**Background**

Farm contractors spray small, steep or wet fields where a tractor cannot go. An operator that owns and repairs its own fleet needs a battery multirotor spraying drone that travels in a van and is made ready at the field's edge.

**Goals**

- Carry 16 L of spray liquid and hover continuously with it.
- Spray 0.8 to 2.0 L/min over a swath of at least 4 m.
- Let one person unfold it without tools. No arm may fold under lift, even if its fastening was forgotten.
- Fill from straight above with the battery in place.
- Let the farm workshop change an arm or a propeller with hand keys.
- Give the pilot a forward view, satellite positioning and height following.

**Constraints**

- Volume: 200 a year.
- Take-off mass 38 kg with full tank and battery, which leaves 14.3 kg for the aircraft.
- Battery: the operator's 14-cell packs, 51.8 V nominal and 58.8 V full, 237 × 173 × 116 mm, 7.7 kg. They are changed without tools and held against 2 g sideways.
- Folded, with the battery in: at most 1.10 × 0.90 × 0.65 m.
- Ready to fly: at most 2.3 m long and wide over the turning propellers, to start from a trailer bed.
- A flat landing at 1.3 m/s with full load leaves no lasting bend.
- Outdoor use in dust, damp and spray mist, with a daily wash.
- The maker is a small builder of farm machines and drones. It has machining, welding, sheet-metal work, printing and assembly, and suppliers of forgings, extrusions, castings, plastics, rubber, springs, circuit boards and surface treatment. Fibre laminate is not available to it.

The designer's answer:

## What the load asks of each rotor

At 38 kg each of four rotors lifts 38 × 9.81 / 4 = 93 N. Control and gusts need about twice that.

| Choice | Taken | Alternative at the brief's limits | Why it loses |
|---|---|---|---|
| Rotors | Four, 950 mm | Six, about 680 mm in 2.3 m | Disc area 2.2 m² against 2.8 m², so about 14% more ideal hover power |
| Rotor size | 950 mm on a 1,520 mm diagonal | 1,087 mm on 1,715 mm | With the same hinges, the folded motors' axes come 13 mm over the floor; the motor's radius is 52 mm |
| Folding | Down, about a pivot under the arm | Sideways, about an upright pivot | Lift does not close that joint, so its latch must hold the arm in flight |
| Battery | Between body and tank | On top of the body | 570 + 116 = 686 mm high; lowering the body to meet 650 mm leaves only 23 mm under the folded motors, against 59 mm |
| Nozzles | One under each motor | Separate boom | Another long piece to fold |

Four rotors cannot keep control after a motor fails. I chose them for the lower power and fewer parts, but the hazard stays open. So nobody may be where it can fall. The flight controller must be set to keep it inside a boundary drawn for each field, at most 5 m over the ground and at 5 m/s, and to stop all motors within 0.5 s of losing control. By then three motors at peak can have given the empty aircraft, 22 kg at the brief's mass, another 3 × 197 / 22 × 0.5 = 13 m/s. That throws it up to about 30 m on the level. Down a 30° slope it is 54 m outward, or 54 / cos 30° = 62 m along the ground. So a strip of 35 m outside the boundary stays clear of people, and 70 m along the ground on the downhill side. The half second is to be tested, and the buyer has yet to say whether the fields leave room for these strips.

## Rotor drive

Ideal hover power is 93 N × 7.3 m/s = 0.68 kW a rotor. I estimate 3.6 N m at 2,800 rpm, or 1.06 kW at the shaft. The direct-drive motor is rated 3.8 N m and 7.6 N m peak. Thrust follows torque, so the peak gives 93.2 × 7.6 / 3.6 = 197 N, about 20 kg a rotor.

Two 6001 bearings sit in the motor base. The lower takes the thrust; the upper floats on a 60 N spring. A spacer carries the end screw's pull past the balls.

Each blade swings on an 8 mm pin 50 mm from the axis. With 0.09 kg centred near 200 mm, it pulls 0.09 × 0.20 × 426² = 3.3 kN at 4,070 rpm. The root's eye then sees about 50 MPa at its edge, and 24 in hover; its fatigue life when damp is to be tested.

## A hinge that lift closes

The pivot lies 32.5 mm under the arm's axis. Full thrust brings 197 N × 0.377 m = 74 N m about it. The end faces meet only on an 11 mm land along the top, 50 mm above the pivot, with 1.5 kN on about 350 mm², or 4 MPa. Below the land the face is relieved 0.3 mm, so scatter in the pivot's position cannot hold the joint open.

The pivot pin's weakest shear plane is hollowed by its thread: 740 N on 30 mm² is 25 MPa.

The latch carries only the arm's weight and landing jolts. The outer arm weighs about 2 kg, so its 6 N m puts roughly 100 N on the catch pin. Its hook wedges on a 5° slope, and a sprung plunger keeps it shut. Folding is by hand, with no damper.

## Arms and body

Arms are 40 × 1.2 mm tube with a section modulus of 1,378 mm³. The moment is greatest at the root block's outer edge: 197 N × 0.59 m = 116 N m, or 84 MPa against about 275 MPa yield for 6061-T6. The stub's screw holes, 0.43 m from the rotor, see 43 MPa, or about 130 at their edges.

Each root block grips its stub in two rings and passes the moment to two plates 52 mm apart. Controller, distribution board and receiver sit between the plates under a sealed cover.

## Tank, battery and legs

The tank hangs from two rails between the legs. Its snout carries the filler 255 mm ahead of the centre; the camera's front is at 219 mm. The tray on the roof takes the pack from the rear, with about 23 mm between the pack and the screw ends above.

Legs lean out 21° and fore and aft 16°. One tee geometry then fits the legs' eight joints with rails and skids. Legs, skids and the lower plate are 7075-T6, because hard landings bend them.

## Liquid and wiring

Four ISO 01 tips pass 2.0 L/min at 4.8 bar and 0.8 L/min at 0.8 bar. The 5 L/min pump needs about 0.15 N m of its rated 0.16, before hose losses; its bypass opens at 8 bar, under the fittings' 10 bar. There it takes 0.24 N m, so the flight controller must stop it when tips block.

Hoses pass beside the arm pivots. Power and signal leads run inside the arm tubes, and a split bung closes each stub round them. Peak current is 4 × 80 = 320 A, within the anti-spark plug's 350 A peak; that plug is also the isolator.

## Making 200 a year

Eight blades and eight tees a drone repay moulds and dies. The remaining metal parts suit cutting and machining in batches.

| Pieces | Material | Process and what it asks |
|---|---|---|
| Lower plate | 7075-T6 | Laser; flat, through holes only |
| Upper plate, hub plates | 6061-T6 | Laser |
| Tray, brackets | 5052-H32 | Laser, mostly bent; rounded bends |
| Stubs, arm tubes, rails, cross bar, nozzle rods | 6061-T6 tube | Saw; drill where pinned |
| Legs, skids | 7075-T6 tube | Saw; legs drilled |
| Root blocks, hinge halves, liners, latches, pods, hubs, leg sockets, hangers, bar clamps | 6061-T6 | Mill; cutter radii in pockets |
| Motor bases, bells, nozzle flanges, standoffs, bearing spacers | 6061-T6 | Turn; bases and bells then milled |
| Pins, shafts | Stainless 420 | Turn; shafts ground |
| Tees | A380 | Die-cast; 3° draft |
| Blades | PA6-GF30 | Injection-mould over a bronze bush; grooved root |
| Tank | HDPE | Rotational moulding; even wall, rounded edges |
| Cover | ASA | Vacuum-form; 3° draft |
| Board spacers; collars and skid sleeves | Acetal; foam | Turn; cut |
| Distribution board | FR4 | Etch, solder; heavy copper for the peak current |

Stators, magnet rings, controllers, bearings, pump, nozzles, avionics, caps and fittings are bought.

## Building and repairing it

1. Fit glands, leg sockets and electronics to the lower plate.
2. Add the stubs with their fixed hinge halves, then the upper plate.
3. Fit legs, rails and skids, then hang the dressed tank.
4. Pin on the finished arms and connect leads and hoses.
5. Fit the cover, and the propellers last.

With the cover off, an arm comes away once its pivot pin, plugs, bung and hose are undone and the hose's cable tie is cut. Four M4 screws release a propeller, which is changed whole as a balanced set.

## Check against the brief

- **16 L:** met by estimate, at a level 323 mm over the floor. The brim holds about 19.6 L, which overloads the aircraft, so a raised line on each side of the snout marks that level, which shows through the natural HDPE.
- **38 kg and 14.3 kg:** missed. I estimate 39.7 kg and 16.0 kg; aluminium in plates and tubes is part of the price of having no laminate. 1.7 kg must come out of plates, pods, hinges and tank, and how much each can give has to be worked out. If they can't give it all, would the buyer rather have 39.7 kg, or 16 − 1.7 = 14.3 L a filling, with the fill line set lower?
- **Continuous hover:** to be tested. At 39.7 kg it takes 3.75 of 3.8 N m, leaving almost no reserve until some liquid is sprayed. If it overheats, it needs a stronger motor.
- **Flow:** the tips pass 2.0 L/min, but the pump's torque is to be measured and a stronger pump fitted if it exceeds 0.16 N m; 0.8 L/min, with only 0.8 bar to open the anti-drip valves, to be tested. **Swath:** to be tested.
- **Folded size:** met, 0.96 × 0.80 × 0.57 m.
- **Size ready to fly:** met, 1,075 + 950 = 2,025 mm both ways.
- **Tool-free unfolding, no folding under lift:** met by hand latches, and by hover's 35 N m against the arm's 6 N m. **Safe start:** missed. A latch left upright has no safe clearance to the blades, so all four must be checked before starting. A latch also shuts with its arm folded, so switches at each hinge must keep the motors from starting until the arm is up and the latch shut. That costs four more leads and an input on the flight controller, whose sockets are all taken. Where the switches sit to feel both arm and latch, how their leads enter the stubs dry and which input takes them have to be worked out.
- **Battery:** fit (2 mm of play) and tool-free change (straps and plug) met. At 2 g, 150 N on a side tab's top edge gives about 150 MPa, under the sheet's yield of about 195 MPa.
- **Filling from above:** met; the camera overhangs only the rear 5 mm of the 82 mm bore.
- **Arm and propeller change:** met. Legs are slower, being bonded in their sockets.
- **Pilot's view, positioning, height following:** met with camera, satellite receiver and terrain radar. The receiver's compass lies within about 100 mm of power leads, so its heading is to be tested.
- **Landing at 1.3 m/s:** to be tested. It brings 34 J against an estimated 43 J for the gear landing flat. Without rotor lift, sinking 23 mm uses up the difference, so the gear's travel has to be worked out. On the skids' tips the tees are good for only about 0.5 m/s, so for uneven ground they must be stronger.
- **Dust and washing:** to be tested. The cover is sealed; plate and pods have drains.
- **200 a year:** not shown. The 38 milled pieces a drone, and the 8 turned and then milled, are 9,200 a year; their machine hours have to be worked out.

The model that follows still lacks the hinge switches and the weight saving. The switches hold up its release; the weight does so until it is out or the buyer has answered, the clear strips until the buyer has.

design.py (build123d, millimetres) builds the pieces and their assembly, and ends with product, the parts list, where each made piece names the folder of its shop programs. Its other words: bodies: what moves as one, the first standing still; joins: how the copies of a body hold; joints: a tree, each at 0 in the pose drawn; stops: copies that meet at the end of a range; cables: drawn only; order: each copy with the way it comes from, and how far; show: about six seconds of the product at work; beside: lies by the product; carries: the load of its use; yearly: how many are made in a year; spec: the ratings, loads, sizes and flows of such a product; drives: what moves each axis; tools: tool points with their payload; balances: it walks, flies, swims or balances. Part 1 of 4:

FILE: design.py
import math
from functools import cache

from build123d import *


# ---- Layout
WHEELBASE = 1520
ARM_Z = 520                                   # the stubs' axes over the floor
HINGE_R = 395                                 # centre to the joint face of a hinge
ARM_L = WHEELBASE / 2 - HINGE_R               # joint face to the rotor's axis
ARMS = {"front left": 225, "front right": 315, "rear right": 45, "rear left": 135}
FOLD = 90
TUBE_D, TUBE_WALL = 40, 1.2
BOND = 0.1                                    # play of a bonded seat between machined faces, on the diameter
TUBE_PLAY, CLAMP_PLAY = 0.3, 0.2              # of a bonded socket and of a slit clamp, for drawn tube that strays by 0.15
CLEAR = {3: 3.4, 4: 4.5, 5: 5.5}              # clearance holes by thread
PITCH = {3: 0.5, 4: 0.7, 5: 0.8, 6: 1}
LEAD_IN = 0.5
PIN_HOLE = {3: 3.7, 4: 4.5}                   # in a tube that stops on its seat's floor and that a screw pins
SIDE_SCREW = 3                                # the thread of the screws that pin the arm tubes

# ---- Centre body
PLATE_T = 2
ROOT_W, ROOT_HALF, ROOT_RING = 46, 26, 10     # a root block: two rings round the stub
ROOT_WEB, ROOT_FILLET = 24, 6.2               # the webs that join the rings
ROOT_SCREW, ROOT_THREAD = 17.5, 7.5           # screws each side of the tube, from both plates
RING_R = (105, 165)
DECK_Z = ARM_Z - ROOT_HALF                      # upper face of the lower plate
BELLY_Z = DECK_Z - PLATE_T
UPPER_Z = ARM_Z + ROOT_HALF
STUB_FROM, ROOT_MIDDLE, ROOT_L = RING_R[0] - ROOT_RING / 2, sum(RING_R) / 2, RING_R[1] - RING_R[0] + ROOT_RING
BODY_HALF, BODY_FLAT = 182, 83                # the octagon of the cover's rim
NOSE_Y, NOSE_HALF, NOSE_ROOT, CHEEK_Y = 198, 81, 90, 163        # the nose stands out between two creases
PLATE_RIM = 1.5
UPPER_REACH, UPPER_HALF, UPPER_WINDOW = 172, 34, 150
STANDOFF_D, STANDOFF_THREAD, STANDOFF_EDGE = 6, 10, 0.3
STANDOFF_AT = [(0, -132), (0, 132), (-132, 0), (132, 0)]
GLAND_SIZES = {12: (15, 16.7, 22, 6.6, 17), 16: (19, 21.2, 25, 10, 22)}      # by thread: flats, dome, height, bore and the nut's flats
GLAND_X, GLAND_Y, GLAND_OUTER = 140, 16, 164  # beside the battery's bay
BATTERY_GLANDS = [(-GLAND_X, -GLAND_Y), (-GLAND_X, GLAND_Y)]
GLANDS = [(-GLAND_OUTER, 0), (GLAND_X, GLAND_Y), (GLAND_X, -GLAND_Y), (GLAND_OUTER, 0)]       # meter, pump, radar, pump's throttle
COAX_HOLE, COAX_X, COAX_Y = 5, 46, -180       # the two antennas' leads loop out under the nose
DRAIN_D, DRAINS = 3, [(0, -188), (0, 170)]
COVER_H, COVER_T, COVER_DRAFT, COVER_EDGE, COVER_CORNER, COVER_CREASE, COVER_GAP = 68, 1.6, 3, 10, 16, 6, 2
CROWN_H, CROWN_SLOPE = 8, 70
CROWN = [(-45, -172), (45, -172), (112, -60), (112, 70), (62, 158), (-62, 158), (-112, 70), (-112, -60)]
COVER_SCREW_Y, COVER_SCREW_Z = 28, 13
BRACKET_T, BRACKET_W, BRACKET_FOOT, BRACKET_UP, BRACKET_HOLE = 3, 14, 20, 19, 14
COLLAR_R, COLLAR_FROM, COLLAR_T, COLLAR_SQUEEZE = 29, 181, 12, 2.5
CAMERA_Z, CAMERA_W, CAMERA_H, CAMERA_DEPTH = 41, 134, 54, 21
CAMERA_SCREW, CAMERA_LEAD_HOLE, LAMP_X = 45, 10, 42
GASKET_T, SEAL_T, SQUEEZED = 1.5, 1, 0.8      # rubber under the camera and under the cover's screws, and the share of it that is left
RIM_SEAL_W, RIM_SEAL_T = 4, 3                 # foam tape that the cover's rim squeezes by a third

# ---- Boards and avionics
BOARD_W, BOARD_CORNER, BOARD_T, BOARD_LIFT, SPACER_D = 136, 28, 2.4, 6, 7
BOARD_HOLE, BOARD_HOLES = 3.2, [(x, y) for x in (-61, 61) for y in (-26, 26)]
BOARD_Z = DECK_Z + BOARD_LIFT
SOCKET_R, SOCKET_PITCH, SOCKET_HOLE, SOCKET, SOCKET_H, PLUG_H, PLUG_TONGUE = 60, 10.9, 6, (21, 10), 14, 12, 7         # Amass XT90
SOCKET_PLACES = [Rot(0, 0, angle) * Pos(SOCKET_R, 0) * Rot(0, 0, 90) for angle in ARMS.values()]
SMALL_SOCKETS, SMALL_PITCH, SMALL, SMALL_H = [Pos(52, 0) * Rot(0, 0, 90), Pos(0, -58)], 5, (10, 5), 9         # Amass XT30, of the pump and the power module
TERMINALS, TERMINAL_W, TERMINAL_H, TERMINAL_THREAD = [(-50, y) for _, y in BATTERY_GLANDS], 14, 16, 12       # M6, of the battery's leads
TERMINAL_PINS, TERMINAL_PITCH, TERMINAL_HOLE = 5, 2.54, 1.5
LUG_T, LUG_REACH, BATTERY_LEAD = 2, 30, 10    # 25 mm2
SIGNAL_AT = (0, 58)
CONTROLLER, CONTROLLER_PAD, RECEIVER, MODULE = (46, 72, 18), 3, (32, 50, 14), (34, 52, 15)
SIGNAL, SIGNAL_H = (8, 4.5), 5                # a keyed signal plug
RECEIVER_AT, MODULE_AT, ANTENNA_AT = (32, -122), (-32, -122), (0, 104)

# ---- Hinge, from the middle of its joint face
HINGE_W, HINGE_L, HINGE_BLOCK, HINGE_SEAT, HINGE_BORE = 46, 72, 22, 50, 37.5
HINGE_SCREW, FIXED_LEAN, SIDE_LEAN = 7, 45, 90        # the tubes' screws: from the socket's mouth, and round from the top
LINER_T, LINER_BORE, LINER_SPIGOT, LINER_MOUTH = 2, 30, 6, 1.5
FACE_LAND, FACE_RELIEF = 11, 0.3              # the folding half's face bears along its top and is relieved below
BUNG_T, BUNG_LEADS = 6, [(2.6, 3, 4.5), (-2.6, 3, 4.5), (0, -2, 3)]      # place and size of an arm's three leads
PIVOT_X, PIVOT_Z, PIVOT_D, LUG_R = -11.5, -32.5, 8, 9
KNUCKLE_W, KNUCKLE_DOWN, END_PLAY = 20, 60, 0.2
BUSH_D, BUSH_L, BUSH_FLANGE_D, BUSH_FLANGE_T = 10, 9.5, 15, 1           # ISO 3547 flanged bush
PIN_HEAD_T, PIN_PLAY, KEY_DEEP = 2, 0.05, 3
LATCH_X, LATCH_Z, CATCH_X, LATCH_PIN_D, EARS_W = -14, 34, 14, 6, 24
SLEEVE_PINS = {PIVOT_D: (13, 4, 5), LATCH_PIN_D: (11, 3, 4)}          # head, key and end screw of a pin, by its diameter
EAR_R, EAR_GAP, EAR_ROOT = 6.5, 11.4, 5.2
LATCH_W, LATCH_TOP, LATCH_NOSE, LATCH_HOOK, HOOK_FACE, LATCH_LIFT = 11, 13, 40, 10, 8.5, 90
LATCH_SHUT, WEDGE_OFF = 6, 2.4                # the lift at which the hook bites, and how far its arc's centre lies under the pin
SAFETY_R, SAFETY_THREAD, SAFETY_D, SAFETY_HOLE, SAFETY_IN, SAFETY_PULL = 8.5, 6, 3, 4.8, 3.5, 4      # the index plunger over the latch's pin
HANDLE_L, HANDLE_W, HANDLE_T, HANDLE_SWEEP, HANDLE_STEP = 58, 12, 9.5, 45, 19       # it thickens beyond the way of the pin's head

# ---- Pod and motor, from where the rotor's axis crosses the arm's
POD_D, POD_WALL, POD_FLOOR, POD_TOP, POD_SEAT = 96, 2, 2, 10, 8
POD_BOTTOM = -HINGE_W / 2
POD_NECK, POD_STEP, POD_CLAMP, POD_TUBE_SEAT = 118, 56, 46, 52
POD_SIDE_SCREWS, POD_PINCH_SCREWS = (9, 21), (8, 22)        # from the clamp's mouth
PINCH_Z, PINCH_W, PINCH_L, PINCH_TOP, SLIT_W, SLIT_L = 27, 17, 30, 32, 3, 42
POD_BOSS_R, POD_SCREW_R, POD_PAD_D, POD_PAD_T = 5.5, 40.5, 46, 8
POD_WAY_D, POD_WAY_Z, LAMP_AT, LAMP_HOLE, POD_DRAIN = 24, -6, -59, 10, 44
BASE_TOP, BASE_POCKET, BASE_SPOKE, BASE_WAY_D, BASE_WAY_R = 14, 4, 10, 14, 33
BEARING_BORE, BEARING_D, BEARING_W, BEARING_SHOULDER = 12, 28, 8, 24      # 6001
BEARING_SEAT, FLOATING_SEAT, JOURNAL = BEARING_D - 0.01, BEARING_D + 0.02, BEARING_BORE - 0.01        # lower ring pressed, upper ring free, inner rings clamped
PRELOAD_T = 1                                 # the fitted height of the wave spring under the upper ring
STATOR_D, STATOR_H, STATOR_BORE, STATOR_Z, TEETH, COIL_END = 96, 16, 36, 21, 24, 4
TUBE_TOP = STATOR_Z + STATOR_H
BEARING_Z = (POD_SEAT, TUBE_TOP - BEARING_W)
BELL_D, RING_WALL, RING_Z, RING_TOP, BELL_TOP, BELL_EDGE = 104, 1.5, 15, 42, 47, 1.5
MAGNETS, AIR_GAP = 28, 0.5
BELL_WEB, BELL_BOSS_D, BELL_SPIGOT, VENTS, VENT_W, VANE_W, VANE_AT = 2, 42, 3, 6, 14, 3, 15
BELL_BORE, SHAFT_COLLAR_D, SHAFT_COLLAR_T, SHAFT_TIP_D, PRESS = 13, 16, 3, 8, 0.03
DRAW = 0.3                                    # the shaft ends so far short, for its screw to draw up
SHAFT_END, RETAINER_T = POD_SEAT + DRAW, 2

# ---- Propeller
BLADE_BOLT, BLADE_L, ROOT_R, ROOT_T = 50, 425, 15, 12
BLADE_BUSH_D, BLADE_WASHER, BLADE_PIN_FLATS = 12, 1, 10
BLADE_SPRING, BLADE_SPRING_T = 0.8, 0.5       # the wave washer's fitted height and its thickness: it keeps some travel when the nylon swells
HUB_W, HUB_BASE, HUB_PLATE_T, HUB_STOP, HUB_WASHER_T = 26, 5, 3, 34.6, 1.2
HUB_H = HUB_BASE + ROOT_T + 2 * BLADE_WASHER + BLADE_SPRING
HUB_SCREWS = [(x, y) for x in (-14, 14) for y in (-7, 7)]
BLADE_Z = BELL_TOP + HUB_BASE + BLADE_WASHER + ROOT_T / 2
BLADE_FOLD, BLADE_SWING = 90, 92
# span from the bolt, leading edge, trailing edge, pitch angle, thickness, rise
BLADE = [(0, 14.5, 14.5, 0, 11.4, 0), (16, 15, 15, 1, 10.6, 0), (36, 17, 21, 8, 7.6, 0.5), (60, 20, 29, 15, 5.2, 1.5), (100, 24, 38, 17, 4.4, 4), (160, 25, 36, 13.5, 4.3, 7.5),
         (210, 24, 29, 10.5, 4.1, 10), (260, 22, 23, 8.5, 3.8, 13), (350, 16, 14, 6, 3, 18), (405, 12, 9, 5, 2.4, 21.5), (419, 9, 7, 5, 2.2, 22.5), (BLADE_L, 4, 3, 5, 1.8, 23)]
TRAILING_T, CAMBER = 1, 0.035
GROOVE_W, GROOVE_DRAFT, ROOT_SKIN = 1.6, 2, 3.8         # narrow grooves along the lines of load, in a root that is too thick to mould sound
NECK_GROOVES, GROOVE_PITCH, GROOVE_END = 5, 5.5, 54

# ---- Nozzle
FLANGE_D, FLANGE_T, FLANGE_SINK, FLANGE_PCD, SOCKET_D, SOCKET_L = 40, 4, 1, 31, 23, 46
FLANGE_SEAT, ROD_SEAT = FLANGE_D + 0.2, SOCKET_L - 2 * FLANGE_T
ROD_D, ROD_WALL, NOZZLE_Z, NOZZLE_L, NOZZLE_CAP_L = 18, 1, -196, 36, 34
NOZZLE_W, NOZZLE_BOLT = 24, 8                 # an M3 bolt pins the nozzle on the rod

# ---- Landing gear
GEAR_D, GEAR_WALL = 22, 1
TRACK, SKID_L, SLEEVE_D, SLEEVE_L, SKID_CAP_T = 660, 960, 32, 188, 8
SLEEVE_WALL = (SLEEVE_D - GEAR_D + 1) / 2     # the foam is stretched a millimetre as it goes on
SKID_Z = SLEEVE_D / 2
LEG_SPLAY, LEG_RAKE, LEG_TOP_Y = 21, 16, 70
LEG_WAY = Vector(math.cos(math.radians(LEG_RAKE)) * math.sin(math.radians(LEG_SPLAY)), math.sin(math.radians(LEG_RAKE)),
                 -math.cos(math.radians(LEG_RAKE)) * math.cos(math.radians(LEG_SPLAY)))
LEG_SPAN = (SKID_Z - BELLY_Z) / LEG_WAY.Z     # along the leg, from the plate to the skid's axis
LEG_TOP = Vector(TRACK / 2 - LEG_SPAN * LEG_WAY.X, LEG_TOP_Y, BELLY_Z)
LEG_TILT = math.degrees(math.acos(-LEG_WAY.Z))
LEG_SOCKET_W, LEG_SOCKET_L, LEG_FROM, LEG_SCREW, LEG_FLANGE_T = 28, 46, 14, 34, 7
LEG_FLANGE, LEG_BOLTS = (-23, 30), [(x, y) for x in (-18, 25) for y in (-9, 9)]
TEE_WALL, TEE_RUN, TEE_BRANCH, TEE_GAP, TEE_SHORT, TEE_DRAFT = 3.2, 56, 44, 0.8, 17, 3
TEE_BOSS_D, TEE_BOSS_H, TEE_WEB, TEE_SCREW_OFF = 9, 7, 4, 17
TEE_MOUTH_SCREW = 34                          # along the branch: a second pair of screws holds its mouth shut round the tube
RAIL_Z = 320
RAIL_END = LEG_TOP + LEG_WAY * ((RAIL_Z - BELLY_Z) / LEG_WAY.Z)
CROSS_END_W, CROSS_END_L, CROSS_SEAT, CROSS_LUG, CROSS_SCREW, CROSS_SLIT = 27, 35, 20, (23, 15), 18, 3
BUTT = 0.5                                    # hangers and the cross bar's clamps are pushed up to the tees
CROSS_Y = LEG_TOP_Y + LEG_SPAN * LEG_WAY.Y - TEE_SCREW_OFF * math.tan(math.radians(LEG_RAKE)) + (TEE_RUN + CROSS_END_W) / 2 + BUTT
ANTENNA_DOWN, ANTENNA_OFF, ANTENNA_D, ANTENNA_L, HOLDER_T = 262, 28, 8, 105, 12       # along a front leg and behind it

# ---- Tank
TANK_WALL, TANK_EDGE, TANK_CREASE, NECK_ROOT = 2.5, 12, 3, 2
TANK_HALF, TANK_FLOOR_HALF, TANK_TOP_HALF = 200, 90, 168
TANK_FLOOR, TANK_WAIST, TANK_TOP = 155, (265, 292), 352
TANK_FRONT, TANK_BACK = -150, 155
TANK_DECK, TANK_STEP = 341, (-72, -58)        # the roof steps down to the battery's tray
TANK_PLAN = [(95, TANK_FRONT), (150, -125), (TANK_HALF, -76), (TANK_HALF, 85), (140, TANK_BACK)]
TANK_CHIN, TANK_KEEL, TANK_STERN = 176, (-50, 40), 212      # the floor falls to the sump from both ends
HUMP_HALF, HUMP_FRONT, HUMP_BACK, HUMP_FOOT, HUMP_TOP = 82, -186, -84, 175, 376
SNOUT_Y, SNOUT_Z, SNOUT_BEND = -320, (222, 335), 20         # the hump leans forward and carries the filler ahead of the nose
FILLER_D, FILLER_H, FILLER_BORE, FILLER_Y = 94, 24, 82, -255
SUMP_D, SUMP_H, SUMP_BORE, SUMP_Y = 46, 24, 34, -5
FILL_Z, FILL_Y, FILL_L, FILL_R = 323, -235, 60, 1.5         # the raised line at 16 L, on both sides of the snout
NECK_PITCH, RIDGE_H, RIDGE_ROOT, RIDGE_CREST, RIDGE_FROM, RIDGE_PLAY = 6, 3, 3.6, 1.4, 15.5, 0.6      # the moulded thread of both necks, which stray by 1 per cent
INSERT_D, INSERT_L, INSERT_FLANGE_D, INSERT_FLANGE_T, BRASS_D = 11, 14, 19, 3, 7
HANGER_W, HANGER_WALL, HANGER_SCREW, HANGER_TAB, HANGER_SLIT = 16, 3.5, 19, 26, 3
HANGER_Y = [side * (RAIL_END.Y - TEE_BRANCH - BUTT - HANGER_W / 2) for side in (-1, 1)]
PACK, PACK_PLAY = (237, 173, 116), 2          # the 14S battery that the tray takes
TRAY_T, TRAY_HALF, TRAY_FRONT, TRAY_LIP, TRAY_BEND, TRAY_BEND_R = 1.5, 171, -52, 12, 45, 2
TRAY_Y = (TRAY_FRONT, TRAY_FRONT + PACK[1] + PACK_PLAY + 2 * TRAY_T)
TRAY_RIMS, TRAY_TAB, TRAY_TAB_W, TRAY_LANCE = (14, 10), 16, 40, 2        # turned up in front and behind, and lanced up beside the pack
TRAY_TAB_X = (PACK[0] + PACK_PLAY) / 2 + TRAY_T
TRAY_SCREWS = [(x, y) for x in (-140, 140) for y in (-34, 102)]
TRAY_PAD, TRAY_PAD_X = (25, 160, 2), 100
STRAP_X, STRAP_W, STRAP_T = 62, 25, 1.2
TRAY_VENT, TRAY_VENTS, TRAY_VENT_PITCH = (84, 15), 6, 25
PUMP_ALONG, PUMP_PLATE, PUMP_PLATE_T = 72, (96, 84), 3
PUMP_INSERTS = [(x, y) for x in (-40, 40) for y in (-32, 32)]
PUMP_FEET = [(x, y) for x in (-29, 29) for y in (-16, 16)]
PUMP_AXIS_H, PUMP_PORT_Y, PUMP_PORT_X = 32, 36, 46
RADAR, RADAR_X, RADAR_Z, RADAR_SCREW = (100, 57, 16), 10, 197, 10
RADAR_BRACKET_W, RADAR_SHELF, RADAR_DROP, RADAR_RISE, RADAR_HOLE = 34, 34, 18, 6, 22
METER_Y, METER_ALONG, METER_LUG, METER_LIFT = -82, 32, 21, 11          # up the tank's lower left flank

# ---- Hand controller
HANDSET_AT, HANDSET = (2, -696), (232, 118, 46)

LOW = (Align.CENTER, Align.CENTER, Align.MIN)
HIGH = (Align.CENTER, Align.CENTER, Align.MAX)


def sin(angle):
    return math.sin(math.radians(angle))


def cos(angle):
    return math.cos(math.radians(angle))


def tan(angle):
    return math.tan(math.radians(angle))


def both_sides(half):
    """A whole outline from its right half."""
    return half + [(-x, y) for x, y in reversed(half)]


def inset(points, by):
    """A counter-clockwise outline with every side moved inward."""
    moved = []
    for a, b, c in zip(points[-1:] + points, points, points[1:] + points[:1]):
        u, v = (Vector(*b) - Vector(*a)).normalized(), (Vector(*c) - Vector(*b)).normalized()
        corner = Vector(*b) + Vector(-u.Y - v.Y, u.X + v.X) * (by / (1 + u.dot(v)))
        moved.append((corner.X, corner.Y))
    return moved


def turned(profile):
    """A solid of revolution about Z from its (radius, z) corners."""
    with BuildPart() as body:
        with BuildSketch(Plane.XZ):
            Polygon(*profile, align=None)
        revolve(axis=Axis.Z)
    return body.part


def round_corners(radius):
    """Rounds the outside corners of the sketch in hand, as a cutter does in a pocket."""
    offset(amount=-radius, kind=Kind.INTERSECTION)
    offset(amount=radius)


def tube(d, wall, length):
    with BuildPart() as piece:
        with BuildSketch():
            Circle(d / 2)
            Circle(d / 2 - wall, mode=Mode.SUBTRACT)
        extrude(amount=length)
    return piece.part


def drilled(d, depth):
    """What a drill leaves, from z = 0 down, with its point."""
    return turned([(0, 0), (0, -depth - 0.3 * d), (d / 2, -depth), (d / 2, 0)])


def tapped(d, depth):
    """A blind thread from z = 0 down, with the tap drill's hole three pitches deeper."""
    core = (d - PITCH[d]) / 2
    floor = -depth - 3 * PITCH[d]
    return turned([(0, 0), (0, floor - 0.6 * core), (core, floor), (core, -depth), (d / 2, -depth), (d / 2, 0)])


def facing(origin, z_dir, x_dir=None):
    return Location(Plane(origin, x_dir, z_dir) if x_dir else Plane(origin, z_dir=z_dir))


# ---- Frames that the pieces stand in
STUBS = [Pos(0, 0, ARM_Z) * Rot(0, 0, angle) for angle in ARMS.values()]
HINGES = [stub * Pos(HINGE_R, 0, 0) for stub in STUBS]
OUTERS = [hinge * Pos(PIVOT_X, 0, PIVOT_Z) * Rot(0, FOLD, 0) * Pos(-PIVOT_X, 0, -PIVOT_Z) for hinge in HINGES]
PODS = [outer * Pos(ARM_L, 0, 0) for outer in OUTERS]
HUBS = [pod * Pos(0, 0, BELL_TOP) * Rot(0, 0, 90) for pod in PODS]
BLADE_ROOTS = [[pod * Pos(0, side * BLADE_BOLT, BLADE_Z) * Rot(0, 0, 90 + BLADE_FOLD) for side in (1, -1)] for pod in PODS]
CORNERS = [(-1, -1), (1, -1), (1, 1), (-1, 1)]
LEG_TOPS = [facing((x * LEG_TOP.X, y * LEG_TOP.Y, BELLY_Z), (0, 0, 1), (x * LEG_WAY.X, y * LEG_WAY.Y, 0)) for x, y in CORNERS]
LEGS = [top * Rot(0, -LEG_TILT, 0) for top in LEG_TOPS]
COVER = Pos(0, 0, DECK_Z)
NOSE = facing((0, -NOSE_Y + CAMERA_Z * tan(COVER_DRAFT), CAMERA_Z), (0, -cos(COVER_DRAFT), sin(COVER_DRAFT)), (1, 0, 0))
COVER_SCREWS = [facing((x * (BODY_HALF - COVER_SCREW_Z * tan(COVER_DRAFT)), y * COVER_SCREW_Y, COVER_SCREW_Z), (x * cos(COVER_DRAFT), 0, sin(COVER_DRAFT)))
                for x, y in CORNERS]
BRACKET_X = BODY_HALF - COVER_T / cos(COVER_DRAFT)
SHOULDER = Vector(TANK_TOP - TANK_WAIST[1], 0, TANK_HALF - TANK_TOP_HALF).normalized()
RAIL_OFF = (Vector(RAIL_END.X, 0, RAIL_Z) - Vector(TANK_HALF, 0, TANK_WAIST[1])).dot(SHOULDER)      # rail's axis over the tank's shoulder
HANGERS = [facing((x * RAIL_END.X, y, RAIL_Z), (x * SHOULDER.X, 0, SHOULDER.Z), (-x * SHOULDER.Z, 0, SHOULDER.X)) for x in (-1, 1) for y in HANGER_Y]
STERN = Vector(0, TANK_BACK - TANK_KEEL[1], TANK_STERN - TANK_FLOOR).normalized()
PUMP_SEAT = facing(Vector(0, TANK_KEEL[1], TANK_FLOOR) + STERN * PUMP_ALONG, (0, STERN.Z, -STERN.Y), (-1, 0, 0))
PUMP = PUMP_SEAT * Pos(0, 0, INSERT_FLANGE_T + PUMP_PLATE_T)
FLANK = Vector(TANK_FLOOR_HALF - TANK_HALF, 0, TANK_WAIST[0] - TANK_FLOOR).normalized()
METER_SEAT = facing(Vector(-TANK_FLOOR_HALF, METER_Y, TANK_FLOOR) + FLANK * METER_ALONG, (-FLANK.Z, 0, FLANK.X), (0, -1, 0))
FILLER, OUTLET = Pos(0, FILLER_Y, HUMP_TOP + FILLER_H), Pos(0, SUMP_Y, TANK_FLOOR - SUMP_H) * Rot(180, 0, 0)
TRAY_Z = TANK_DECK + INSERT_FLANGE_T
INSERTS = [*[hanger * Pos(HANGER_SCREW, 0, -RAIL_OFF) for hanger in HANGERS],
           *[Pos(x, y, TANK_DECK) for x, y in TRAY_SCREWS],
           *[PUMP_SEAT * Pos(x, y, 0) for x, y in PUMP_INSERTS],
           METER_SEAT * Pos(0, METER_LUG, 0),
           *[facing((x * RADAR_SCREW, HUMP_FRONT, RADAR_Z), (0, -1, 0)) for x in (-1, 1)]]
TEE_SCREWS = [*[((side + sin(LEG_RAKE)) * TEE_SCREW_OFF / cos(LEG_RAKE), TEE_SCREW_OFF) for side in (-1, 1)],
              *[(TEE_MOUTH_SCREW * sin(LEG_RAKE) + side * TEE_SCREW_OFF * cos(LEG_RAKE), TEE_MOUTH_SCREW * cos(LEG_RAKE) - side * TEE_SCREW_OFF * sin(LEG_RAKE)) for side in (-1, 1)]]


def tee_place(at, run, branch):
    """The frame of a tee: X along the tube that runs through, Y toward the branch, which leans toward +X."""
    run = run * math.copysign(1, run.dot(branch))
    return facing(at, run.cross(branch), run)


TEES = [*[tee_place(Vector(x * RAIL_END.X, y * RAIL_END.Y, RAIL_Z), Vector(x * LEG_WAY.X, y * LEG_WAY.Y, LEG_WAY.Z), Vector(0, -y, 0)) for x, y in CORNERS],
        *[tee_place((leg * Pos(0, 0, -LEG_SPAN)).position, Vector(0, 1, 0), -Vector(x * LEG_WAY.X, y * LEG_WAY.Y, LEG_WAY.Z)) for leg, (x, y) in zip(LEGS, CORNERS)]]


# ======================================================================== Centre body
BODY_PLAN = both_sides([(NOSE_HALF, -NOSE_Y), (NOSE_ROOT, -CHEEK_Y), (BODY_HALF + BODY_FLAT - CHEEK_Y, -CHEEK_Y), (BODY_HALF, -BODY_FLAT), (BODY_HALF, BODY_FLAT), (BODY_FLAT, BODY_HALF)])
ROOT_SCREWS = [stub * Pos(r, side * ROOT_SCREW, 0) for stub in STUBS for r in RING_R for side in (-1, 1)]
LEG_BOLT_PLACES = [top * Pos(x, y, 0) for top in LEG_TOPS for x, y in LEG_BOLTS]
BRACKETS = [Pos(x * BRACKET_X, y * COVER_SCREW_Y, DECK_Z) * Rot(0, 0, 90 - 90 * x) for x, y in CORNERS]


def plan_of(places):
    return [(place.position.X, place.position.Y) for place in places]


def body_outline(inward):
    with BuildSketch() as outline:
        Polygon(*BODY_PLAN, align=None)
        for corner in BODY_PLAN:
            fillet(outline.vertices().sort_by_distance((*corner, 0))[0], COVER_CREASE if abs(corner[0]) == NOSE_ROOT else COVER_CORNER)
        offset(amount=-inward)
    return outline.sketch


def make_lower_plate():
    with BuildPart() as plate:
        with BuildSketch():
            add(body_outline(-PLATE_RIM))
            with Locations(*plan_of(ROOT_SCREWS + LEG_BOLT_PLACES)):
                Circle(CLEAR[4] / 2, mode=Mode.SUBTRACT)
            with Locations(*STANDOFF_AT, *plan_of(bracket * Pos(-BRACKET_HOLE, 0, 0) for bracket in BRACKETS), *BOARD_HOLES):
                Circle(CLEAR[3] / 2, mode=Mode.SUBTRACT)
            for places, size in zip((GLANDS, BATTERY_GLANDS), GLAND_SIZES):
                with Locations(*places):
                    Circle((size + 0.5) / 2, mode=Mode.SUBTRACT)
            with Locations((-COAX_X, COAX_Y), (COAX_X, COAX_Y)):
                Circle(COAX_HOLE / 2, mode=Mode.SUBTRACT)
            with Locations(*DRAINS):
                Circle(DRAIN_D / 2, mode=Mode.SUBTRACT)
        extrude(amount=PLATE_T)
    return plate.part


def make_upper_plate():
    with BuildPart() as plate:
        with BuildSketch() as outline:
            Polygon(*plan_of(stub * Pos(UPPER_REACH, side * UPPER_HALF, 0) for stub in STUBS for side in (-1, 1)), align=None)
            fillet(outline.vertices(), 8)
            Circle(UPPER_WINDOW / 2, mode=Mode.SUBTRACT)
            with PolarLocations(ROOT_MIDDLE, 4, 45):
                RectangleRounded(34, 44, 10, mode=Mode.SUBTRACT)
            with PolarLocations(ANTENNA_AT[1], 3, 180, 270):
                RectangleRounded(34, 76, 12, mode=Mode.SUBTRACT)
            with Locations(*plan_of(ROOT_SCREWS)):
                Circle(CLEAR[4] / 2, mode=Mode.SUBTRACT)
            with Locations(*STANDOFF_AT):
                Circle(CLEAR[3] / 2, mode=Mode.SUBTRACT)
        extrude(amount=PLATE_T)
    return plate.part


ROOT_HOLES = [facing((r - ROOT_MIDDLE, y * ROOT_SCREW, z * ROOT_HALF), (0, 0, z)) for r in RING_R for y in (-1, 1) for z in (-1, 1)]


def make_root_block():
    """The stub bears in both rings, and the webs pass its moment on to the two plates without the help of friction."""
    with BuildPart() as block:
        with BuildSketch(Plane.XZ):
            Rectangle(ROOT_L, 2 * ROOT_HALF)
            with Locations(*[(0, side * (ROOT_WEB / 2 + ROOT_HALF)) for side in (-1, 1)]):
                RectangleRounded(ROOT_L - 2 * ROOT_RING, 2 * ROOT_HALF, ROOT_FILLET, mode=Mode.SUBTRACT)
        extrude(amount=ROOT_W / 2, both=True)
        with Locations(facing((ROOT_L / 2, 0, 0), (1, 0, 0))):
            add(socket_bore(TUBE_D + TUBE_PLAY, ROOT_L), mode=Mode.SUBTRACT)
        with Locations(*ROOT_HOLES):
            add(tapped(4, ROOT_THREAD), mode=Mode.SUBTRACT)
        Cylinder(SIDE_SCREW / 2, ROOT_W, rotation=(90, 0, 0), mode=Mode.SUBTRACT)
    return block.part


def make_standoff():
    with BuildPart() as post:
        Cylinder(STANDOFF_D / 2, 2 * ROOT_HALF, align=LOW)
        chamfer(post.edges().filter_by(GeomType.CIRCLE), STANDOFF_EDGE)
        with Locations(Pos(0, 0, 2 * ROOT_HALF), Rot(180, 0, 0)):
            add(tapped(3, STANDOFF_THREAD), mode=Mode.SUBTRACT)
    return post.part


def make_board_spacer():
    with BuildPart() as spacer:
        Cylinder(SPACER_D / 2, BOARD_LIFT, align=LOW)
        Cylinder(CLEAR[3] / 2, BOARD_LIFT, align=LOW, mode=Mode.SUBTRACT)
    return spacer.part


def board_outline():
    half, flat = BOARD_W / 2, BOARD_W / 2 - BOARD_CORNER
    return both_sides([(flat, -half), (half, -flat), (half, flat), (flat, half)])


def make_distribution_board():
    with BuildPart() as board:
        with BuildSketch():
            Polygon(*board_outline(), align=None)
            with Locations(*BOARD_HOLES):
                Circle(BOARD_HOLE / 2, mode=Mode.SUBTRACT)
            with Locations(*TERMINALS), GridLocations(TERMINAL_PITCH, TERMINAL_PITCH, TERMINAL_PINS, TERMINAL_PINS):
                Circle(TERMINAL_HOLE / 2, mode=Mode.SUBTRACT)
            for places, pitch, d in ((SOCKET_PLACES, SOCKET_PITCH, SOCKET_HOLE), (SMALL_SOCKETS, SMALL_PITCH, 1.8)):
                with Locations(*places), GridLocations(pitch, 0, 2, 1):
                    Circle(d / 2, mode=Mode.SUBTRACT)
        extrude(amount=BOARD_T)
    return board.part


@cache
def cover_form(depth):
    """The cover as a solid, so far under its outer face."""
    with BuildPart() as form:
        for z in (0, COVER_H - depth):
            inward = depth / cos(COVER_DRAFT) + z * tan(COVER_DRAFT)
            with BuildSketch(Plane.XY.offset(z)):
                add(body_outline(inward))
        loft(ruled=True)
        fillet(form.edges().group_by(Axis.Z)[-1], COVER_EDGE - depth)
        with BuildSketch(Plane.XY.offset(COVER_H - depth)):
            Polygon(*inset(CROWN, depth * tan((90 - CROWN_SLOPE) / 2)), align=None)
        with BuildSketch(Plane.XY.offset(COVER_H + CROWN_H - depth)):
            Polygon(*inset(CROWN, depth * tan((90 - CROWN_SLOPE) / 2) + CROWN_H * tan(CROWN_SLOPE)), align=None)
        loft(ruled=True)
    return form.part


def arch(radius):
    """The outline of a root collar, about the stub's axis, down to the cover's rim."""
    with BuildSketch() as outline:
        Circle(radius)
        Rectangle(2 * radius, ROOT_HALF, align=(Align.CENTER, Align.MAX))
        with Locations((0, COVER_GAP - ROOT_HALF)):
            Rectangle(2 * radius, radius, align=(Align.CENTER, Align.MAX), mode=Mode.SUBTRACT)
    return outline.sketch


def make_cover():
    with BuildPart() as cover:
        add(cover_form(0))
        add(cover_form(COVER_T), mode=Mode.SUBTRACT)
        split(bisect_by=Plane.XY.offset(COVER_GAP))
        for angle in ARMS.values():
            with BuildSketch(Plane((0, 0, ROOT_HALF), (-sin(angle), cos(angle), 0), (cos(angle), sin(angle), 0)).offset(COLLAR_FROM - COLLAR_T)):
                add(arch(COLLAR_R - COLLAR_SQUEEZE))
            extrude(amount=2 * COLLAR_T, mode=Mode.SUBTRACT)
        with Locations(*COVER_SCREWS, *[NOSE * Pos(x * CAMERA_SCREW, 0, 0) for x in (-1, 1)]):
            Cylinder(CLEAR[3] / 2, 4 * COVER_T, mode=Mode.SUBTRACT)
        with Locations(NOSE):
            Cylinder(CAMERA_LEAD_HOLE / 2, 4 * COVER_T, mode=Mode.SUBTRACT)
    return cover.part


def make_root_collar():
    with BuildPart() as collar:
        with BuildSketch():
            add(arch(COLLAR_R))
            Circle(TUBE_D / 2, mode=Mode.SUBTRACT)
        extrude(amount=COLLAR_T)
    return collar.part


def angle_strip(foot, up, angle, t, radius, width):
    """A bent strip: its foot lies on z = 0 toward -X, and the outer faces meet at the origin."""
    way, inward = Vector(cos(angle), sin(angle)), Vector(-sin(angle), cos(angle))
    with BuildPart() as strip:
        with BuildSketch(Plane.XZ) as side:
            Polygon((-foot, 0), (0, 0), way * up, way * up + inward * t, (-t * tan(angle / 2), t), (-foot, t), align=None)
            fillet(side.vertices().sort_by_distance((-t * tan(angle / 2), t, 0))[0], radius)
            fillet(side.vertices().sort_by_distance((0, 0, 0))[0], radius + t)
        extrude(amount=width / 2, both=True)
    return strip.part


BRACKET_SCREW = BRACKETS[2].inverse() * COVER * COVER_SCREWS[2] * Pos(0, 0, -COVER_T)


def make_cover_bracket():
    with BuildPart() as bracket:
        add(angle_strip(BRACKET_FOOT, BRACKET_UP, 90 + COVER_DRAFT, BRACKET_T, BRACKET_T, BRACKET_W))
        with Locations(Pos(-BRACKET_HOLE, 0, 0), BRACKET_SCREW):
            Cylinder(3 / 2, 3 * BRACKET_T, mode=Mode.SUBTRACT)
    return bracket.part


# ======================================================================== Arms and hinges
HINGE_HALF = HINGE_W / 2
TUBE_AT = HINGE_L - HINGE_SEAT                # where a tube ends, from the joint face
STUB_L = HINGE_R - TUBE_AT - STUB_FROM
ARM_TUBE_L = ARM_L - POD_NECK + POD_TUBE_SEAT - TUBE_AT
ARM_SCREWS = [HINGE_SEAT - HINGE_SCREW, *[ARM_TUBE_L - POD_TUBE_SEAT + along for along in POD_SIDE_SCREWS]]


def leaning(lean):
    """Two frames about an arm's axis X, whose Z leans from the top to each side."""
    return [Rot(side * lean, 0, 0) for side in (-1, 1)]


def tube_holes(along, lean):
    return [Pos(0, 0, along) * Rot(0, -90, 0) * side * Pos(0, 0, TUBE_D / 2) for side in leaning(lean)]


STUB_HOLES = tube_holes(ROOT_L / 2, SIDE_LEAN) + tube_holes(STUB_L - HINGE_SEAT + HINGE_SCREW, FIXED_LEAN)
ARM_TUBE_HOLES = [hole for along in ARM_SCREWS for hole in tube_holes(along, SIDE_LEAN)]
HINGE_SCREWS = {way: [Pos(way * (HINGE_L - HINGE_SCREW), 0, 0) * side * Pos(0, 0, HINGE_HALF) for side in leaning(lean)] for way, lean in ((-1, FIXED_LEAN), (1, SIDE_LEAN))}


def arm_tube(length, holes):
    with BuildPart() as piece:
        add(tube(TUBE_D, TUBE_WALL, length))
        with Locations(*holes):
            Cylinder(PIN_HOLE[SIDE_SCREW] / 2, 4 * TUBE_WALL, mode=Mode.SUBTRACT)
    return piece.part


def make_stub():
    return arm_tube(STUB_L, STUB_HOLES)


def make_arm_tube():
    return arm_tube(ARM_TUBE_L, ARM_TUBE_HOLES)


def socket_bore(d, depth):
    """A tube's seat from z = 0 down, with its lead-in."""
    return turned([(0, 0), (0, -depth), (d / 2, -depth), (d / 2, -LEAD_IN), (d / 2 + LEAD_IN, 0)])


def hinge_sleeve(way, face):
    """What both halves share: a square block at the joint and an eight-sided socket, along way * X."""
    with BuildPart() as sleeve:
        with BuildSketch(Plane.YZ.offset(way * face)):
            Rectangle(HINGE_W, HINGE_W)
        extrude(amount=way * (HINGE_BLOCK - face))
        with BuildSketch(Plane.YZ.offset(way * HINGE_BLOCK)):
            RegularPolygon(HINGE_HALF, 8, major_radius=False, rotation=22.5)
        extrude(amount=way * (HINGE_L - HINGE_BLOCK))
        with Locations(facing((way * HINGE_L, 0, 0), (way, 0, 0))):
            add(socket_bore(TUBE_D + TUBE_PLAY, HINGE_SEAT), mode=Mode.SUBTRACT)
        with Locations(facing((way * face, 0, 0), (-way, 0, 0))):
            add(socket_bore(HINGE_BORE, HINGE_BLOCK), mode=Mode.SUBTRACT)
        with Locations(*HINGE_SCREWS[way]):
            Cylinder(SIDE_SCREW / 2, HINGE_HALF / 2, mode=Mode.SUBTRACT)
    return sleeve.part


def ears(x):
    """Two ears on top of a hinge half."""
    with BuildPart() as pair:
        with BuildSketch(Plane.XZ):
            with Locations((x, LATCH_Z)):
                Circle(EAR_R)
                Rectangle(2 * EAR_R, LATCH_Z - HINGE_HALF, align=(Align.CENTER, Align.MAX))
        extrude(amount=EARS_W / 2, both=True)
        with BuildSketch(Plane.YZ.offset(x)):
            with Locations((0, HINGE_HALF)):
                Rectangle(EARS_W + 2 * EAR_ROOT, EAR_ROOT, align=(Align.CENTER, Align.MIN))
            with Locations(*[(side * (EARS_W / 2 + EAR_ROOT), HINGE_HALF + EAR_ROOT) for side in (-1, 1)]):
                Circle(EAR_ROOT, mode=Mode.SUBTRACT)
        extrude(amount=EAR_R, both=True)
        Box(2 * HINGE_L, EAR_GAP, 2 * HINGE_L, mode=Mode.SUBTRACT)
    return pair.part


def cross_bore(x, y, z, d):
    """A hole that is reamed in line, from a chamfered mouth at y to the far side."""
    return socket_bore(d, 2 * abs(y)).moved(facing((x, y, z), (0, y, 0)))


SAFETY = facing((LATCH_X, EARS_W / 2, LATCH_Z + SAFETY_R), (0, 1, 0), (1, 0, 0))


def make_fixed_half():
    """The knuckle's long nose, flush with the face, is the stop of the folded arm. The taller ear carries the latch's plunger."""
    with BuildPart() as half:
        add(hinge_sleeve(-1, LINER_T))
        add(ears(LATCH_X))
        with BuildSketch(Plane(SAFETY)):
            Circle(EAR_R)
            Rectangle(2 * EAR_R, SAFETY_R, align=(Align.CENTER, Align.MIN))
        extrude(amount=(EAR_GAP - EARS_W) / 2)
        with Locations(SAFETY):
            Cylinder(SAFETY_THREAD / 2, EARS_W, mode=Mode.SUBTRACT)
        with BuildSketch(Plane.XZ) as knuckle:
            with Locations((-LINER_T, -HINGE_HALF)):
                Rectangle(HINGE_BLOCK - LINER_T, KNUCKLE_DOWN - HINGE_HALF, align=(Align.MAX, Align.MAX))
            fillet(knuckle.vertices().sort_by_distance((-HINGE_BLOCK, -KNUCKLE_DOWN, 0))[0], 14)
        extrude(amount=KNUCKLE_W / 2, both=True)
        add(cross_bore(LATCH_X, -EARS_W / 2, LATCH_Z, LATCH_PIN_D), mode=Mode.SUBTRACT)
        add(cross_bore(PIVOT_X, -KNUCKLE_W / 2, PIVOT_Z, BUSH_D), mode=Mode.SUBTRACT)
    return half.part


FORK_IN, FORK_ROOT = KNUCKLE_W / 2 + BUSH_FLANGE_T + END_PLAY, 16


def make_folding_half():
    """Only the land of its face meets the liner, far from the pivot, so the joint shuts fully and the latch reaches its pin."""
    with BuildPart() as half:
        add(hinge_sleeve(1, 0))
        with BuildSketch(Plane.YZ):
            with Locations((0, HINGE_HALF - FACE_LAND)):
                Rectangle(HINGE_W, HINGE_W - FACE_LAND, align=(Align.CENTER, Align.MAX))
        extrude(amount=FACE_RELIEF, mode=Mode.SUBTRACT)
        add(ears(CATCH_X))
        for side in (1, -1):
            with BuildSketch(Plane.XZ.offset(side * FORK_IN)) as fork:
                Polygon((PIVOT_X, PIVOT_Z - LUG_R), (2, PIVOT_Z - LUG_R), (FORK_ROOT, PIVOT_Z + 1), (FORK_ROOT, -HINGE_HALF), (FACE_RELIEF, -HINGE_HALF),
                        (FACE_RELIEF, PIVOT_Z + LUG_R), (PIVOT_X, PIVOT_Z + LUG_R), align=None)
                with Locations((PIVOT_X, PIVOT_Z)):
                    Circle(LUG_R)
            extrude(amount=side * (HINGE_HALF - FORK_IN))
        add(cross_bore(CATCH_X, -EARS_W / 2, LATCH_Z, LATCH_PIN_D), mode=Mode.SUBTRACT)
        add(cross_bore(PIVOT_X, HINGE_HALF, PIVOT_Z, PIVOT_D), mode=Mode.SUBTRACT)
    return half.part


def make_liner():
    """The wear face of the joint; its chamfered mouth guards the leads."""
    with BuildPart() as liner:
        with BuildSketch():
            RectangleRounded(HINGE_W, HINGE_W, 3)
        extrude(amount=-LINER_T)
        Cylinder((HINGE_BORE - BOND) / 2, LINER_T + LINER_SPIGOT, align=HIGH)
        add(turned([(0, 0), (0, -LINER_T - LINER_SPIGOT), (LINER_BORE / 2, -LINER_T - LINER_SPIGOT), (LINER_BORE / 2, -LINER_MOUTH), (LINER_BORE / 2 + LINER_MOUTH, 0)]), mode=Mode.SUBTRACT)
    return liner.part


def pin_profile(d, length):
    r, head = (d - PIN_PLAY) / 2, SLEEVE_PINS[d][0] / 2
    return [(r - 0.3, -length), (r, 1 - length), (r, 0), (head, 0), (head, PIN_HEAD_T - LEAD_IN), (head - LEAD_IN, PIN_HEAD_T)]


def headed_pin(d, length, thread):
    """A headed pin, tapped at its end."""
    with BuildPart() as pin:
        add(turned([(0, -length), *pin_profile(d, length), (0, PIN_HEAD_T)]))
        with Locations(Pos(0, 0, -length) * Rot(180, 0, 0)):
            add(tapped(SLEEVE_PINS[d][2], thread), mode=Mode.SUBTRACT)
    return pin.part


def sleeve_pin(d, length, thread):
    """With a socket in the head to hold it by."""
    key = SLEEVE_PINS[d][1]
    with BuildPart() as pin:
        add(headed_pin(d, length, thread))
        with BuildSketch(Plane.XY.offset(PIN_HEAD_T)):
            RegularPolygon(key / 2, 6, major_radius=False)
        extrude(amount=-KEY_DEEP, mode=Mode.SUBTRACT)
        with Locations((0, 0, PIN_HEAD_T)):
            add(drilled(key, KEY_DEEP + 0.5), mode=Mode.SUBTRACT)
    return pin.part


PIVOT_THREAD, LATCH_THREAD, BLADE_PIN_L, BLADE_PIN_THREAD = 12, 7.5, HUB_H + HUB_PLATE_T - PIN_HEAD_T, 11


def make_pivot_pin():
    return sleeve_pin(PIVOT_D, HINGE_W, PIVOT_THREAD)


def make_latch_pin():
    return sleeve_pin(LATCH_PIN_D, EARS_W, LATCH_THREAD)


SAFETY_AT, SAFETY_DEEP = (SAFETY_R * sin(LATCH_SHUT), SAFETY_R * cos(LATCH_SHUT)), SAFETY_IN + 1


def make_latch():
    """About its pin. The hook's face is an eccentric arc: it bites on the catch pin 6 degrees before the foot's stop and draws 0.25 mm further, on a
    self-locking slope of 5 degrees. The plunger drops into the hole in its flank and keeps it under 12 degrees; the hook lets go at 18."""
    down, span, under = LATCH_Z - HINGE_HALF, CATCH_X - LATCH_X, LATCH_TOP - HANDLE_T
    wedge = math.hypot(span * cos(LATCH_SHUT), span * sin(LATCH_SHUT) - WEDGE_OFF) + (LATCH_PIN_D - PIN_PLAY) / 2
    throat, lip = [(math.sqrt(wedge ** 2 - (z + WEDGE_OFF) ** 2), z) for z in (under, -HOOK_FACE)]
    with BuildPart() as latch:
        with BuildSketch(Plane.XZ) as side:
            with BuildLine():
                Polyline(lip, (lip[0] + 1, -LATCH_HOOK), (LATCH_NOSE - 3, -LATCH_HOOK), (LATCH_NOSE, 0), (LATCH_NOSE, LATCH_TOP), (-down, LATCH_TOP), (-down, 0),
                         (-6, -8), (4, -down), (9, -down), (13, under), throat)
                RadiusArc(throat, lip, wedge)
            make_face()
            for corner, radius in (((13, under), 4), (throat, 3.1), ((-6, -8), 6), ((-down, 0), 6), ((LATCH_NOSE, 0), 6)):
                fillet(side.vertices().sort_by_distance((*corner, 0))[0], radius)
        extrude(amount=LATCH_W / 2, both=True)
        with BuildSketch(Plane.XY.offset(LATCH_TOP)) as plan:
            with Locations(Pos(-4.5, 0) * Rot(0, 0, -HANDLE_SWEEP) * Pos(HANDLE_L / 2 - HANDLE_W / 2, 0)):
                SlotOverall(HANDLE_L, HANDLE_W)
            with Locations((-down, LATCH_W / 2)):
                Rectangle(down + LATCH_NOSE, LATCH_W, align=(Align.MIN, Align.MAX))
                Rectangle(down + LATCH_NOSE, LATCH_W, align=(Align.MIN, Align.MIN), mode=Mode.SUBTRACT)
            fillet([plan.vertices().sort_by_distance((x, -LATCH_W / 2, 0))[0] for x in (-8, 9)], 3.2)
        extrude(amount=-(LATCH_TOP - EAR_R - 1))
        with BuildSketch(Plane.XY.offset(LATCH_TOP)):
            add(plan.sketch_local)
            with Locations((0, -HANDLE_STEP)):
                Rectangle(4 * LATCH_NOSE, LATCH_NOSE, align=(Align.CENTER, Align.MIN), mode=Mode.SUBTRACT)
        extrude(amount=-HANDLE_T)
        add(cross_bore(0, LATCH_W / 2, 0, LATCH_PIN_D), mode=Mode.SUBTRACT)
        with Locations(facing((SAFETY_AT[0], LATCH_W / 2, SAFETY_AT[1]), (0, 1, 0))):
            add(drilled(SAFETY_HOLE, SAFETY_DEEP), mode=Mode.SUBTRACT)
    return latch.part


# ======================================================================== Pod and motor
POD_SCREWS = [(POD_SCREW_R * cos(angle), POD_SCREW_R * sin(angle)) for angle in range(45, 360, 90)]
FLANGE_SCREWS = [(FLANGE_PCD / 2 * cos(angle), FLANGE_PCD / 2 * sin(angle)) for angle in range(45, 360, 90)]
POD_SINK_D, POD_SINK = 7.6, 7                 # counterbores of the motor screws

def make_pod():
    """The controller's housing and heat sink, with the clamp for the arm tube. Its drain lies lowest whether the arm is raised or folded."""
    inside = POD_D / 2 - POD_WALL
    with BuildPart() as pod:
        with BuildSketch(Plane.XY.offset(POD_BOTTOM)) as plan:
            Circle(POD_D / 2)
            Rectangle(POD_NECK - POD_CLAMP, HINGE_W, align=(Align.MAX, Align.CENTER))
            fillet(plan.vertices().filter_by_position(Axis.X, -POD_D / 2, -POD_D / 4), 11)
        extrude(amount=POD_TOP - POD_BOTTOM)
        with BuildSketch(Plane.YZ.offset(-POD_STEP)):
            Rectangle(HINGE_W, HINGE_W)
        extrude(amount=POD_STEP + POD_CLAMP - POD_NECK)
        with BuildSketch(Plane.YZ.offset(-POD_NECK)):
            RegularPolygon(HINGE_HALF, 8, major_radius=False, rotation=22.5)
        extrude(amount=POD_CLAMP)
        with BuildSketch(Plane.YZ.offset(-POD_NECK)):
            Rectangle(PINCH_W, PINCH_TOP, align=(Align.CENTER, Align.MIN))
        extrude(amount=PINCH_L)
        with BuildSketch(Plane.XY.offset(POD_TOP)):
            Circle(inside)
        extrude(amount=POD_SEAT - POD_TOP, mode=Mode.SUBTRACT)
        with BuildSketch(Plane.XY.offset(POD_SEAT)):
            Circle(inside)
            with PolarLocations(POD_SCREW_R + POD_BOSS_R, 4, 45):
                SlotOverall(4 * POD_BOSS_R, 2 * POD_BOSS_R, mode=Mode.SUBTRACT)
            round_corners(5.2)
        extrude(amount=POD_BOTTOM + POD_FLOOR - POD_SEAT, mode=Mode.SUBTRACT)
        with Locations((0, 0, POD_BOTTOM)):
            Cylinder(POD_PAD_D / 2, POD_PAD_T, align=LOW)
            Cylinder(FLANGE_SEAT / 2, FLANGE_SINK, align=LOW, mode=Mode.SUBTRACT)
            with Locations(*FLANGE_SCREWS):
                Cylinder(3 / 2, POD_PAD_T, align=LOW, mode=Mode.SUBTRACT)
            with Locations(*POD_SCREWS):
                Cylinder(CLEAR[4] / 2, POD_SEAT - POD_BOTTOM, align=LOW, mode=Mode.SUBTRACT)
                Cylinder(POD_SINK_D / 2, POD_SINK, align=LOW, mode=Mode.SUBTRACT)
            with Locations((LAMP_AT, 0)):
                Cylinder(LAMP_HOLE / 2, -POD_BOTTOM + POD_WAY_Z, align=LOW, mode=Mode.SUBTRACT)
            with Locations((POD_DRAIN, 0)):
                Cylinder(DRAIN_D / 2, POD_FLOOR, align=LOW, mode=Mode.SUBTRACT)
        with Locations(facing((-POD_NECK, 0, 0), (-1, 0, 0))):
            add(socket_bore(TUBE_D + CLAMP_PLAY, POD_TUBE_SEAT), mode=Mode.SUBTRACT)
        with BuildSketch(Plane.YZ.offset(-POD_NECK)):
            with Locations((0, POD_WAY_Z)):
                Circle(POD_WAY_D / 2)
        extrude(amount=POD_NECK - POD_D / 2 + 8, mode=Mode.SUBTRACT)
        with BuildSketch():
            with Locations((-POD_NECK, 0)):
                SlotOverall(2 * SLIT_L, SLIT_W)
        extrude(amount=PINCH_TOP, mode=Mode.SUBTRACT)
        with Locations(*[Pos(along - POD_NECK, 0, 0) * Rot(90, 0, 0) for along in POD_SIDE_SCREWS]):
            Cylinder(SIDE_SCREW / 2, 2 * HINGE_W, mode=Mode.SUBTRACT)
        with Locations(*[Pos(along - POD_NECK, 0, PINCH_Z) * Rot(90, 0, 0) for along in POD_PINCH_SCREWS]):
            Cylinder(4 / 2, 2 * PINCH_W, mode=Mode.SUBTRACT)
            Cylinder(CLEAR[4] / 2, PINCH_W, align=LOW, mode=Mode.SUBTRACT)
    return pod.part


def base_outside():
    pilot, seat = POD_D / 2 - POD_WALL - 0.05, (STATOR_BORE - BOND / 2) / 2
    return [(pilot - LEAD_IN, POD_SEAT), (pilot, POD_SEAT + LEAD_IN), (pilot, POD_TOP + 0.1), (POD_D / 2, POD_TOP + 0.1), (POD_D / 2, BASE_TOP), (seat + 2, BASE_TOP),
            (seat + 2, STATOR_Z), (seat, STATOR_Z), (seat, TUBE_TOP - LEAD_IN), (seat - LEAD_IN, TUBE_TOP)]


def base_inside():
    seat, free, shoulder, spring = BEARING_SEAT / 2, FLOATING_SEAT / 2, BEARING_SHOULDER / 2, BEARING_Z[1] - PRELOAD_T
    return [(free + LEAD_IN, TUBE_TOP), (free, TUBE_TOP - LEAD_IN), (free, spring), (shoulder, spring), (shoulder, POD_SEAT + BEARING_W),
            (seat, POD_SEAT + BEARING_W), (seat, POD_SEAT + LEAD_IN), (seat + LEAD_IN, POD_SEAT)]


def make_motor_base():
    """Lid of the pod, and the tube that carries the stator outside and both bearings inside: the lower one takes the thrust, the upper one floats on its spring."""
    with BuildPart() as base:
        add(turned(base_outside() + base_inside()))
        with BuildSketch(Plane.XY.offset(BASE_TOP)):
            Circle(POD_D / 2 - 4)
            Circle(STATOR_BORE / 2 + 4, mode=Mode.SUBTRACT)
            with PolarLocations(0, 2, 45, 180):
                Rectangle(POD_D, BASE_SPOKE, mode=Mode.SUBTRACT)
            round_corners(5.2)
        extrude(amount=-BASE_POCKET, mode=Mode.SUBTRACT)
        with Locations(*POD_SCREWS):
            Cylinder(4 / 2, BASE_TOP, align=LOW, mode=Mode.SUBTRACT)
        with Locations((BASE_WAY_R, 0)):
            Cylinder((BASE_WAY_D + 2 * BOND) / 2, BASE_TOP, align=LOW, mode=Mode.SUBTRACT)
    return base.part


def bell_profile():
    spigot, nose = BELL_D / 2 - RING_WALL - BOND / 4, SHAFT_COLLAR_D / 2
    return [(nose, TUBE_TOP), (nose, RING_TOP - BELL_SPIGOT), (spigot - LEAD_IN, RING_TOP - BELL_SPIGOT), (spigot, RING_TOP - BELL_SPIGOT + LEAD_IN), (spigot, RING_TOP),
            (BELL_D / 2, RING_TOP), (BELL_D / 2, BELL_TOP - BELL_EDGE), (BELL_D / 2 - BELL_EDGE, BELL_TOP)]


BELL_SCREWS = [(-y, x) for x, y in HUB_SCREWS]


def make_bell():
    """The rotor's cap. Its vanes throw cooling air out through the vents in the rim; putty between them balances the finished rotor to G6.3."""
    bore = BELL_BORE / 2
    with BuildPart() as bell:
        add(turned(bell_profile() + [(bore + LEAD_IN, BELL_TOP), (bore, BELL_TOP - LEAD_IN), (bore, TUBE_TOP)]))
        with BuildSketch(Plane.XY.offset(RING_TOP)):
            Circle(STATOR_D / 2 + 0.5)
            Circle(BELL_BOSS_D / 2, mode=Mode.SUBTRACT)
        extrude(amount=TUBE_TOP - BELL_TOP, mode=Mode.SUBTRACT)
        with BuildSketch(Plane.XY.offset(BELL_TOP - BELL_WEB)):
            Circle(STATOR_D / 2)
            Circle(BELL_BOSS_D / 2 + 0.5, mode=Mode.SUBTRACT)
            with PolarLocations(0, VENTS // 2, VANE_AT, 180):
                Rectangle(BELL_D, VANE_W, mode=Mode.SUBTRACT)
            round_corners(5.2)
            with PolarLocations(STATOR_D / 2, VENTS, VANE_AT + 180 / VENTS):
                Rectangle(12, VENT_W)
        extrude(amount=TUBE_TOP - BELL_TOP, mode=Mode.SUBTRACT)
        with Locations(*BELL_SCREWS):
            Cylinder(4 / 2, BELL_TOP, align=LOW, mode=Mode.SUBTRACT)
    return bell.part


SHAFT_TOP, SHAFT_THREAD = BELL_TOP + HUB_H + HUB_PLATE_T, 12


def shaft_profile():
    seat, tight, tip = JOURNAL / 2, (BELL_BORE + PRESS) / 2, (SHAFT_TIP_D - PIN_PLAY) / 2
    return [(seat - LEAD_IN, SHAFT_END), (seat, SHAFT_END + LEAD_IN), (seat, TUBE_TOP + 0.5), (tight, TUBE_TOP + 2), (tight, BELL_TOP), (SHAFT_COLLAR_D / 2, BELL_TOP),
            (SHAFT_COLLAR_D / 2, BELL_TOP + SHAFT_COLLAR_T), (tip, BELL_TOP + SHAFT_COLLAR_T), (tip, SHAFT_TOP - LEAD_IN), (tip - LEAD_IN, SHAFT_TOP)]


def make_shaft():
    """The journal passes freely through the bell and slides into both inner rings; the end screw clamps these and their spacer against the bell. The tip centres the hub."""
    with BuildPart() as shaft:
        add(turned([(0, SHAFT_END), *shaft_profile(), (0, SHAFT_TOP)]))
        with Locations(Pos(0, 0, SHAFT_END) * Rot(180, 0, 0)):
            add(tapped(5, SHAFT_THREAD), mode=Mode.SUBTRACT)
    return shaft.part


SPACER_BORE, SPACER_L = BEARING_BORE + 0.1, BEARING_Z[1] - BEARING_Z[0] - BEARING_W


def make_bearing_spacer():
    """It carries the pull of the shaft's screw past the balls."""
    return tube(SHAFT_COLLAR_D, (SHAFT_COLLAR_D - SPACER_BORE) / 2, SPACER_L)


# ======================================================================== Propeller
def hub_outline():
    with BuildSketch() as outline:
        SlotOverall(2 * BLADE_BOLT + HUB_W, HUB_W)
        with Locations((-BLADE_BOLT, 0), (0, 0), (BLADE_BOLT, 0)):
            Circle(PIVOT_D / 2, mode=Mode.SUBTRACT)
        with Locations(*HUB_SCREWS):
            Circle(CLEAR[4] / 2, mode=Mode.SUBTRACT)
    return outline.sketch


HUB_CELL_X, HUB_CELL = 25, (12, 19)           # lightening pockets
HUB_SINK, HUB_KEYWAY = (SHAFT_COLLAR_D + 1, SHAFT_COLLAR_T + 0.5), (19, BLADE_PIN_FLATS + 0.2)       # for the shaft's collar and the pins' heads
